**Kick-off: disposable culture tube with cap**

Microbiology and cell laboratories need a sterile, single-use, round-bottom culture tube with a cap. They grow, dilute, store and spin samples in it, then discard it. One cap must serve both for growing, when gas has to pass but dust must stay out, and for storing and spinning, when nothing may leak.

**Use**
- Working sample: 12 mL, vented or sealed, including a sealed night at 37 °C.
- The sample must be visible. Volume is read in 0.5 mL steps from 1 mL, true within 5%.
- Spinning: 1,400 g in a swing-out rotor.
- Range: 4 to 60 °C. Contents are water and media; the outside is wiped with dilute ethanol or bleach. Gamma sterilised in the pack.
- A thumb seals it with 45 N at most and reopens it with 35 N at most. From the venting state the cap comes off with 5 N at most, yet stays on when the tube is shaken or inverted.
- A camera must tell sealed from venting by overall height: 2 mm difference or more.

**Fits**
- Rack and rotor holes: 17.2 mm at the tightest, up to 75 mm deep.
- Rack pitch: 24 mm.
- Rotor cushion: round, 8 mm radius.
- Overall height with cap: 110 mm at most, for the incubator shelves.
- Empty mass with cap: 7.5 g at most.

**Business**
- 20 million a year. This is a cheap throwaway, so material and cycle time matter more than refinement.
- The maker is a clean-room moulder of laboratory plastics. Its tools open in a straight line, without side slides, and nobody handles single pieces. Tube and cap must go together on an automatic line.

The designer's answer:

**What the brief comes down to**

The hardest demand is one cap with two definite states, made in straight-opening tools. The load cases are:
- Spinning. A 12 mL column is about 80 mm high, so the pressure at the bottom is 1,000 × 1,400 × 9.81 × 0.080 = 1.10 MPa. I design for 1.2 MPa (12 bar).
- A thumb on the cap, 40 N.
- A steady outward push on the mouth while the tube is sealed.

**Decisions**

1. **Two pieces, with a push cap.** A screw cap also vents when loosened, but a 3 mm pitch needs two thirds of a turn to show the 2 mm height difference, and nothing marks the venting position. Its thread on a rigid tube also needs side slides or an unscrewing tool. A push cap with a 3 mm stroke gives two heights, 99.2 mm venting and 96.2 mm sealed, and goes on with one straight push.

2. **A barrel as wide as the hole allows.** A slim 12 mm bore would need a liquid column of about 108 mm for 12 mL, which breaks the height limit once the floor and the plug's depth are added. I taper the barrel from 15.6 mm at the foot to 17.08 mm under the lip, which passes the 17.2 mm hole. That is 0.5° of draft a side. The bore runs from 13.3 to 15.2 mm. In a 95.6 mm tube, 14 mL stands 3.7 mm below the rim, just under the venting plug.

3. **Clear medical polystyrene, about 1 mm thick.** It is clear, stiff, cheap and takes gamma. Polypropylene is tougher but hazy. The wall is 1.0 mm at the pole, 1.1 mm at the top of the round bottom and 0.97 mm under the lip. Hoop stress at the top of the round bottom is 1.2 × 6.65 / 1.1 = 7.3 MPa, well below the roughly 40 MPa strength of the resin. Another 0.3 mm of wall adds about 1.4 g and breaks the mass limit.

4. **Every undercut that has to snap or strip goes on the cap.** A snap groove in the tube's bore would hold the cap firmly. But stripping even a 0.15 mm deep groove off the core stretches the mouth by 0.3 / 15.2 = 2%, about where polystyrene breaks. So the bore stays smooth and the cap is low-density polyethylene, which stretches and recovers. Polypropylene would be about six times stiffer and would load the mouth in proportion.

5. **A sprung plug makes the seal.** A rounded bead of 15.5 mm sits 2.7 mm below the rim when sealed. The bore there is 15.15 mm, so the interference is 0.35 mm on the diameter. The wall above the bead is only 0.6 mm, with an open trough behind it, so it can yield inward. I estimate its push at 85 N all round, still to be tested. Friction then holds the cap with 85 × 0.3 = 26 N. The hoop tension is 85 / 2π = 13.5 N; over a lip section of about 1.2 × 3.25 mm that is 3.5 MPa.

6. **A 12° ramp serves as venting stop and cam.** Under the bead, the plug tapers at 12° from the axis. In the venting state this ramp stands on the mouth. A harder push cams the wall inward until the bead passes. At a friction of 0.3 the push is 0.55 of the squeeze. On the mouth's own chamfer, at 31°, it would be 1.1, twice as much. The bead is placed so that it never touches that chamfer.

7. **Vents that close themselves.** Six grooves, each 20° wide, run up the ramp and end 0.35 mm below the bead's crest. In the venting state the narrowest gap is about 0.13 mm over 16 mm of arc, or 2 mm². Gas then passes over the rim and down the gap of about 0.3 mm between lip and skirt. The skirt overlaps the tube by 11.2 mm to keep dust out. When sealed, only the unbroken crest touches the bore.

8. **Four inner ribs keep the venting cap on.** Their crests narrow to a 17.4 mm circle, against a lip of 17.6 mm. Once past the lip, the cap floats about 1.5 mm before the ribs' bevels meet the lip's underside. The catch is 0.1 mm a side; a smaller one would be lost in moulding tolerance. Six ribs all round would need about 6 N to pull the cap off, 1 N too much, so two opposite ones are left out.

9. **Button, cone and flange for the thumb.** The thumb presses an 8 mm button. A cone and fold, both 1.1 mm thick, carry the force down to the ramp. I estimate a peak of 8.5 MPa at 40 N, which is 9.6 MPa at the brief's 45 N, to be tested. LDPE yields at roughly 10 MPa, so if the cone or fold takes a set, it must be thicker. A 22.1 mm flange gives a ledge for lifting and leaves 1.9 mm between upright caps in the rack. Six low outer ribs add grip.

10. **The scale is moulded in.** Printing would be another operation on 20 million tubes. The 25 lines run from 1 to 13 mL, with long ones at whole millilitres. Their heights are worked out from the tapered bore. They stand 0.06 mm proud on one side only, less than the 0.08 mm by which the barrel shrinks across, so the tube draws straight out of the cavity.

**Making the two pieces**

- **Tube:** injection moulded and gated at the pole. It parts under the rim's rounded edge, which keeps the seam off the bore, and is stripped from the core at the rim. Allow 0.5% shrinkage.
- **Cap:** injection moulded and gated on the button. It parts under the flange, where a stripper ring pushes it off. The bead is a 0.2 mm undercut a side. The skirt's bore narrows to 18.1 mm at the top, which keeps the inner ribs' undercut below 0.5 mm a side. The skirt is 0.8 to 0.9 mm thick for its long flow path; the top ring is 0.6 mm. Allow 2% shrinkage.
- **Bought parts:** none. There is no liner or spring.

**From tool to pack**

1. A robot takes out the tubes, to avoid scuffs; the caps drop and cool.
2. Tubes stand in nests and a bowl feeder orients the caps.
3. Each cap is pushed straight down until its ribs pass the lip, and stays venting.
4. Samples are tested for leaks, cap force and spinning.
5. Bag, box and irradiate.

**Check against the brief**

| Target | Verdict |
|---|---|
| 12 mL, vented or sealed | Met: the sealed plug ends 8.6 mm above the 12 mL level |
| Gas in and dust out when venting, no leak when sealed | To be tested: 2 mm² of vents behind 11.2 mm of skirt; a bead 0.35 mm tight |
| Sealed night at 37 °C | To be tested: trapped air lifts with about 7 N at 12 mL, and friction may relax to about 10 N |
| Visible sample, 0.5 mL steps | Met up to the working 12 mL, read at eye level: clear wall, 25 lines. The sealed skirt ends at 81.4 mm, clear of the 12 mL line at 80.6 mm; a skirt 4 mm longer would cover the lines from 11.5 mL up. The translucent skirt still covers the 13 mL line when venting, and the 12.5 mL line too when sealed |
| Scale within 5% | To be tested on moulded tubes |
| 1,400 g | To be tested: 7.3 MPa worked at 12 bar |
| 4 to 60 °C, liquids, gamma | Both resins suit; the seal when warm is to be tested, and near 60 °C it can lift, which is still open |
| Seal with 45 N | To be tested: about 40 N estimated at the end of the stroke, some 2 N more at 12 mL |
| Reopen with 35 N | To be tested: 26 N at a friction of 0.3, but about 36 N at 0.42. If moulded pairs exceed 35 / 85 = 0.41, the plug must push less and its warm hold be worked out again |
| Cap off with 5 N | To be tested: six ribs would take about 6 N at the peak, so four should take about 6 × 4 / 6 = 4 N. The flange, close to the catch on so short a skirt, may stiffen it, while the wider gaps soften it |
| Stays on when shaken or inverted | Inverted, met: cap and 12 mL weigh 0.13 N, against about 4 N to pull the cap off. Shaking is to be tested |
| Height difference 2 mm | Met: 3.0 mm |
| 17.2 mm hole | Met: 17.08 mm |
| 75 mm depth | Met: the sealed cap ends 81.4 mm above the tube's bottom |
| 24 mm pitch | Met for upright tubes, 1.9 mm apart; leaning tubes to be tried |
| 8 mm cushion | Met: 7.75 mm radius |
| Height 110 mm | Met: 99.2 mm, or about 101 mm with the cap floated up |
| Mass 7.5 g | Met: 6.4 g |
| Straight tools, no handling | Met: no side slides, as the cap's largest undercut strips at 0.49 / 8.7 = 6% stretch, which LDPE recovers from; robot, nests and feeder do the handling |
| Low cost | Not costed: resin, cycle time and tools for 20 million a year are to be worked out |

**Weak spots**
- Friction alone holds the seal. A tube incubated sealed must not hold more than 12 mL, although the scale goes to 13.
- Near 60 °C the plug can lift and vent, short of the brief's range for a sealed tube. Either the plug must hold harder when warm, or the buyer must agree that the cap is left venting there and the bag says so; that answer isn't in yet. The brief's one warm sealed duty is the night at 37 °C.
- Tubes must be spun sealed. At 1,400 g a 1.3 g cap presses down with 18 N, close to the estimated 22 N that shuts the vents.
- Ketones, aromatics and chlorinated solvents craze the tube.
- The scale has no numerals; the user counts the long lines.

design.py (build123d, millimetres) builds the pieces and their assembly, and ends with product, the parts list, where each made piece names the folder of its shop programs. Its other words: bodies: what moves as one, the first standing still; joints: a tree, each at 0 in the pose drawn; holds_by: the pair that keeps a setting, or hand, or load; flexible: thin and springy; stops: copies that meet at the end of a range; order: each copy with the way it comes from, and how far; show: about six seconds of the product at work; stands: false if it is held, hung or bolted down; comes_out: pulls right out; tube: a soft hose that may be pinched shut; bends: pressed aside as the other moves; yearly: how many are made in a year; spec: the ratings, loads, sizes and flows of such a product.

FILE: design.py
"""Round-bottom culture tube, 14 mL, with a two-position snap cap that stands loose (venting)."""
from math import atan2, cos, pi, radians, sin, tan

from build123d import *


TUBE_L = 95.6
BARREL_FOOT_D, BARREL_DRAFT = 15.6, 0.5
FOOT_BORE = 13.3
FLOOR = 1.0
SEAM = 0.05  # step where the round bottom meets the barrel
LIP_D, LIP_H = 17.6, 3.25
LIP_DRAFT, LIP_R, RIM_R = 0.03, 0.15, 0.3  # both edges are round, so that they don't shave the cap's ribs
RIM_BORE, MOUTH_BORE, CHAMFER_H, MOUTH_R = 15.8, 15.2, 0.5, 0.3  # lead-in for the plug, blended into the bore

# Scale lines: engraved in one side of the cavity, and lower than the 0.08 by which the barrel shrinks across
FIRST_ML, LAST_ML, STEP_ML = 1, 13, 0.5  # the last lies clear of the sealed plug
LINE_W, LINE_H = 0.36, 0.06
SCALE_ANGLE, LONG_ARC, SHORT_ARC = 244, 88, 64

# Cap: skirt and ribs
CAP_H = 14.8  # the sealed skirt ends above the 12 mL line
FLANGE_D, FLANGE_H = 22.1, 1.2
SKIRT_FOOT_D, SKIRT_TOP_D = 20.3, 19.9
OPENING_D = 19
SKIRT_TOP_BORE = 18.1
CAP_WALL = 0.8
RING_T = 0.6
EDGE_R, CORNER_R = 0.3, 0.15  # outside edges, inside corners
RIBS = 6
GRIP_H, GRIP_END = 0.35, 0.5  # outer ribs: height, and end below the top
CATCH_D, CATCH_DRAFT = 17.4, 0.1  # inner ribs: their crests catch under the lip
CATCH_FOOT, CATCH_TOP, BEVEL_TOP = 0.3, 6.3, 9
CATCH_ANGLES = 60, 120  # an inner rib at each and one opposite; six all round would hold too hard

# Cap: plug. The loose cap stands on the ramp and breathes through the grooves in it; pushed home,
# the unbroken bead snaps past the mouth and seals in the smooth bore, where the sprung wall holds it by friction
PLUG_DEPTH = 7
BEAD_D, BEAD_R = 15.5, 1.2  # 0.3 tight in the mouth
RAMP_ANGLE = 12  # from the axis: the ramp meets the mouth, and the bead never touches the steeper chamfer
ROOT_D, GUSSET_D = 15.1, 15.6  # over the bead, clear of the bore and of the chamfer
SEAL_WALL, TROUGH_DRAFT = 0.6, 0.05  # thin, so that a thumb can squeeze it into the mouth
VENT_D, VENT_ARC, SEAL_LAND = 14.8, 20, 0.3  # grooves: floor, width, and end under the bead's crest
CONE_FOOT_D, CONE_WALL = 10.6, 1.1  # cone and fold carry the thumb's force to the bead
FOLD_R, TROUGH_R = 1.4, 0.65
BUTTON_D, BUTTON_T = 8, 1.2
STROKE = 3  # from loose to sealed

BOTTOM_R = BARREL_FOOT_D / 2 - SEAM
LIP_Z = TUBE_L - LIP_H
BORE_Z = FLOOR + FOOT_BORE / 2
BORE_SLOPE = (MOUTH_BORE - FOOT_BORE) / 2 / (TUBE_L - CHAMFER_H - BORE_Z)
CEILING = CAP_H - RING_T
RIM_IN_CAP = CEILING - STROKE  # how deep the tube stands in the loose cap
CAP_Z = TUBE_L - RIM_IN_CAP
RAMP = radians(RAMP_ANGLE)
BLEND_Z = RIM_IN_CAP - CHAMFER_H - MOUTH_R * tan(atan2((RIM_BORE - MOUTH_BORE) / 2, CHAMFER_H) / 2)  # where the bore begins
BEAD_Z = BLEND_Z + (BEAD_D - MOUTH_BORE) / 2 / tan(RAMP) + (BEAD_R + MOUTH_R) * tan(RAMP / 2)  # the ramp touches the mouth


def level(ml):
    """Height to which so many millilitres fill the hemisphere and the tapered bore."""
    r = FOOT_BORE / 2
    in_bore = 1000 * ml - 2 / 3 * pi * r**3
    return BORE_Z + ((r**3 + 3 * BORE_SLOPE * in_bore / pi) ** (1 / 3) - r) / BORE_SLOPE


def barrel_radius(z):
    return BARREL_FOOT_D / 2 + (z - BOTTOM_R) * tan(radians(BARREL_DRAFT))


def on_bead(angle):
    """The point of the bead's section at that angle above its crest."""
    return BEAD_D / 2 - BEAD_R * (1 - cos(angle)), BEAD_Z + BEAD_R * sin(angle)


def ramp_radius(z):
    r, top = on_bead(-RAMP)
    return r - (top - z) * tan(RAMP)


def corners(profile, z):
    """The profile's corners at one height, from the axis outward."""
    return profile.vertices().filter_by(lambda v: abs(v.Y - z) < 0.01).sort_by(Axis.X)


def make_tube():
    with BuildPart() as tube:
        # Round bottom, barrel and lip
        with BuildSketch(Plane.XZ) as outside:
            with BuildLine():
                RadiusArc((0, 0), (BOTTOM_R, BOTTOM_R), -BOTTOM_R)
                Polyline((BOTTOM_R, BOTTOM_R), (BARREL_FOOT_D / 2, BOTTOM_R), (barrel_radius(LIP_Z), LIP_Z),
                         (LIP_D / 2 - LIP_DRAFT, LIP_Z), (LIP_D / 2, TUBE_L), (0, TUBE_L), (0, 0))
            make_face()
            fillet(corners(outside, LIP_Z)[-1], LIP_R)
            fillet(corners(outside, TUBE_L)[-1], RIM_R)
        revolve(axis=Axis.Z)
        # Bore and chamfer
        with BuildSketch(Plane.XZ) as bore:
            with BuildLine():
                RadiusArc((0, FLOOR), (FOOT_BORE / 2, BORE_Z), -FOOT_BORE / 2)
                Polyline((FOOT_BORE / 2, BORE_Z), (MOUTH_BORE / 2, TUBE_L - CHAMFER_H), (RIM_BORE / 2, TUBE_L),
                         (0, TUBE_L), (0, FLOOR))
            make_face()
            fillet(corners(bore, TUBE_L - CHAMFER_H), MOUTH_R)
        revolve(axis=Axis.Z, mode=Mode.SUBTRACT)
        # Long lines at whole millilitres, short ones at halves
        for first, arc in ((FIRST_ML, LONG_ARC), (FIRST_ML + STEP_ML, SHORT_ARC)):
            levels = [level(first + k) for k in range(int(LAST_ML - first) + 1)]
            with BuildSketch(Plane.XZ.rotated((0, 0, SCALE_ANGLE - arc / 2))):
                with Locations([(barrel_radius(z), z) for z in levels]):
                    Polygon((LINE_H, 0), (-LINE_H, LINE_W), (-LINE_H, -LINE_W), align=None)
            revolve(axis=Axis.Z, revolution_arc=arc)
    return tube.part


def outer_rib():
    """Half-round, tapering up from the flange to a rounded end."""
    foot_r, top = GRIP_H + (SKIRT_FOOT_D - SKIRT_TOP_D) / 2, CAP_H - GRIP_END
    with BuildPart() as rib:
        with BuildSketch(Plane.YZ):
            with BuildLine():
                Polyline((0, top), (0, FLANGE_H), (-foot_r, FLANGE_H), (-GRIP_H, top - GRIP_H))
                RadiusArc((-GRIP_H, top - GRIP_H), (0, top), GRIP_H)
            make_face()
        revolve(axis=Axis.Z, revolution_arc=180)
    return rib.part


def inner_rib():
    """Half-round, with a rounded entry below and a bevel above."""
    crest_r = (OPENING_D - CATCH_D) / 2
    entry_r = crest_r - CATCH_DRAFT
    with BuildPart() as rib:
        with BuildSketch(Plane.YZ):
            with BuildLine():
                Polyline((0, CATCH_FOOT), (0, BEVEL_TOP), (crest_r, CATCH_TOP), (entry_r, CATCH_FOOT + entry_r))
                RadiusArc((entry_r, CATCH_FOOT + entry_r), (0, CATCH_FOOT), entry_r)
            make_face()
        revolve(axis=Axis.Z, revolution_arc=180)
    return rib.part


def vent_groove():
    """Runs up the ramp, past the mouth, and ends under the bead's crest."""
    depth, top = (BEAD_D - VENT_D) / 2, BEAD_Z - SEAL_LAND
    foot = top - depth / tan(RAMP)
    with BuildPart() as groove:
        with BuildSketch(Plane.XZ.rotated((0, 0, -VENT_ARC / 2))):
            Polygon((VENT_D / 2, foot), (BEAD_D / 2, foot), (BEAD_D / 2, top), (VENT_D / 2, top - depth), align=None)
        revolve(axis=Axis.Z, revolution_arc=VENT_ARC)
    return groove.part


def make_cap():
    grip, catch, vent = outer_rib(), inner_rib(), vent_groove()
    nose_z = CAP_H - PLUG_DEPTH
    floor_z, trough_r = nose_z + CONE_WALL, ROOT_D / 2 - SEAL_WALL
    cone_in = CONE_WALL * (1 - (CONE_FOOT_D - BUTTON_D) / 2 / (CAP_H - floor_z))  # the underside's corners lie so much further in
    with BuildPart() as cap:
        # Flange, skirt and top
        with BuildSketch(Plane.XZ) as skirt:
            Polygon((OPENING_D / 2, 0), (FLANGE_D / 2, 0), (FLANGE_D / 2, FLANGE_H), (SKIRT_FOOT_D / 2, FLANGE_H),
                    (SKIRT_TOP_D / 2, CAP_H), (0, CAP_H), (0, CEILING), (SKIRT_TOP_BORE / 2, CEILING),
                    (SKIRT_FOOT_D / 2 - CAP_WALL, FLANGE_H), align=None)
            fillet([corners(skirt, FLANGE_H)[1], corners(skirt, CEILING)[-1]], CORNER_R)
            fillet([corners(skirt, FLANGE_H)[-1], corners(skirt, CAP_H)[-1]], EDGE_R)
        revolve(axis=Axis.Z)
        # Plug: fold, ramp, bead and gusset outside; cone and thickened button inside
        with BuildSketch(Plane.XZ) as plug:
            with BuildLine():
                under_button = (BUTTON_D / 2 - cone_in, CAP_H - CONE_WALL)
                Polyline(under_button, (CONE_FOOT_D / 2 - cone_in, nose_z),
                         (ramp_radius(nose_z), nose_z), on_bead(-RAMP))
                ThreePointArc(on_bead(-RAMP), on_bead(0), on_bead(RAMP))
                Polyline(on_bead(RAMP), (ROOT_D / 2, BEAD_Z + BEAD_R), (ROOT_D / 2, CEILING - CHAMFER_H),
                         (GUSSET_D / 2, CEILING), (0, CEILING), (0, CAP_H - BUTTON_T))
                TangentArc((0, CAP_H - BUTTON_T), under_button, tangent=(1, 0))
            make_face()
            fillet(corners(plug, nose_z), FOLD_R)
            fillet(corners(plug, CAP_H - CONE_WALL), EDGE_R)
        revolve(axis=Axis.Z)
        # Trough round the button
        with BuildSketch(Plane.XZ) as trough:
            Polygon((CONE_FOOT_D / 2, floor_z), (ramp_radius(floor_z) - CAP_WALL, floor_z),
                    (trough_r - TROUGH_DRAFT, BEAD_Z - SEAL_LAND), (trough_r, CAP_H), (BUTTON_D / 2, CAP_H), align=None)
            fillet(corners(trough, floor_z), TROUGH_R)
        revolve(axis=Axis.Z, mode=Mode.SUBTRACT)
        top = cap.faces().filter_by(Plane.XY).group_by(Axis.Z)[-1]
        fillet(top.edges().sort_by(SortBy.RADIUS)[:2], EDGE_R)
        # Outer ribs, one facing the front, and four inner ribs midway between them
        with PolarLocations(SKIRT_TOP_D / 2, RIBS, start_angle=180 / RIBS):
            add(grip)
        for angle in CATCH_ANGLES:
            with PolarLocations(OPENING_D / 2, 2, start_angle=angle):
                add(catch)
        # Vent grooves
        with PolarLocations(0, RIBS):
            add(vent, mode=Mode.SUBTRACT)
    return cap.part


if __name__ == "__main__":
    assembly = Compound(children=[
        Location((0, 0, 0)) * make_tube(),  # Tube-1
        Location((0, 0, CAP_Z)) * make_cap(),  # Cap-1
    ])

PAIR = ["Cap-1", "Tube-1"]
CAP_OFF = 20  # lift at which the cap is well clear of the rim
ON_BUTTON = [0, 0, CAP_Z + CAP_H]
ON_SKIRT = [SKIRT_TOP_D / 2, 0, CAP_Z + CAP_H / 2]
UNDER_FLANGE = [0, -(FLANGE_D + OPENING_D) / 4, CAP_Z]
ON_BARREL = [barrel_radius(70), 0, 70]
CAP_ACT = {"joint": "cap.slide", "grip": "Cap-1", "hold": "Tube-1", "by": [PAIR], "source": "worked"}
RACK_ACT = {"mate": "tube 15 hole", "grip": "Tube-1", "at": ON_BARREL, "by": ["weight"], "source": "worked"}

product = {
    "name": "Round-bottom culture tube, 14 mL, with two-position snap cap",
    "yearly": 20_000_000,
    "pieces": {
        "Tube": {"folder": "tube", "material": "PS medical", "finish": "clear"},
        "Cap": {"folder": "cap", "material": "LDPE", "finish": "translucent white plastic", "flexible": True},
    },
    "bodies": {"tube": ["Tube-1"], "cap": ["Cap-1"]},
    # Friction holds the cap only on its bead (sealed) or its inner ribs; loose, it spins and floats 1.6 freely
    "joints": [{"name": "cap", "type": "turn-slide", "on": "tube", "moves": "cap", "at": [0, 0, TUBE_L], "axis": [0, 0, 1],
                "range": [-STROKE, CAP_OFF], "comes_out": True, "holds_by": PAIR}],
    "stops": [{"joint": "cap.slide", "at": -STROKE, "between": PAIR}],
    "bends": [PAIR],
    "order": [{"put": ["Tube-1"]}, {"put": ["Cap-1"], "from": [0, 0, 1], "travel": CAP_OFF}],
    "show": [{"move": {"cap.slide": CAP_OFF}, "seconds": 2}, {"move": {"cap.slide": 0}, "seconds": 2},
             {"move": {"cap.slide": -STROKE}, "seconds": 1}, {"move": {"cap.slide": 0}, "seconds": 1}],
    "stands": False,  # a hand, rack or rotor holds it
    "spec": {
        "size": [FLANGE_D, FLANGE_D, CAP_Z + CAP_H], "grams": 6.4,
        "mates": [],
        "wetted": PAIR, "meets": ["water", "ethanol", "bleach"], "range_c": [4, 60], "rcf": 1400,
        "loads": [{"on": "Cap-1", "newtons": 40, "way": [0, 0, -1], "at": ON_BUTTON},  # a thumb
                  {"in": "Tube-1", "bar": 12}],  # a full tube at 1400 g has this only at its bottom
        "flows": [{"of": "air", "bar": 0, "in": [0, 0, CAP_Z], "out": [0, -LIP_D / 2, CAP_Z + FLANGE_H],
                   "open": {"cap.slide": 0}, "shut": {"cap.slide": -STROKE}}],
        "acts": [  # at a friction of 0.3, with 10 mL in the tube; the air trapped over 13 mL ends closing 8 N harder
            {"act": "tube from hole", **RACK_ACT, "from": 0, "to": 60, "curve": [[0, 0.06], [60, 0.06]]},  # empty
            {"act": "pull the loose cap off", **CAP_ACT, "from": 0, "to": CAP_OFF, "at": ON_SKIRT,
             "curve": [[0, 0], [1.6, 0], [2.2, 4], [5, 3.3], [7, 2], [10, 0], [CAP_OFF, 0]]},
            {"act": "put the cap on loosely", **CAP_ACT, "from": CAP_OFF, "to": 0, "at": ON_SKIRT,
             "curve": [[CAP_OFF, 0], [10, 0], [7, 2], [5, 3.3], [3, 2.7], [2, 0], [0, 0]]},
            {"act": "snap cap close", **CAP_ACT, "from": 0, "to": -STROKE, "at": ON_BUTTON,
             "curve": [[0, 0], [-0.5, 22], [-0.75, 27], [-1, 21], [-2.9, 26], [-STROKE, 40]]},
            {"act": "tube into hole", **RACK_ACT, "from": 60, "to": 0, "curve": [[60, -0.16], [0, -0.16]]},  # filled
            {"act": "snap cap open", **CAP_ACT, "from": -STROKE, "to": 0, "at": UNDER_FLANGE,
             "curve": [[-STROKE, 0], [-2.9, 26], [-0.8, 23], [-0.5, 6], [0, 0]]},
        ],
    },
}
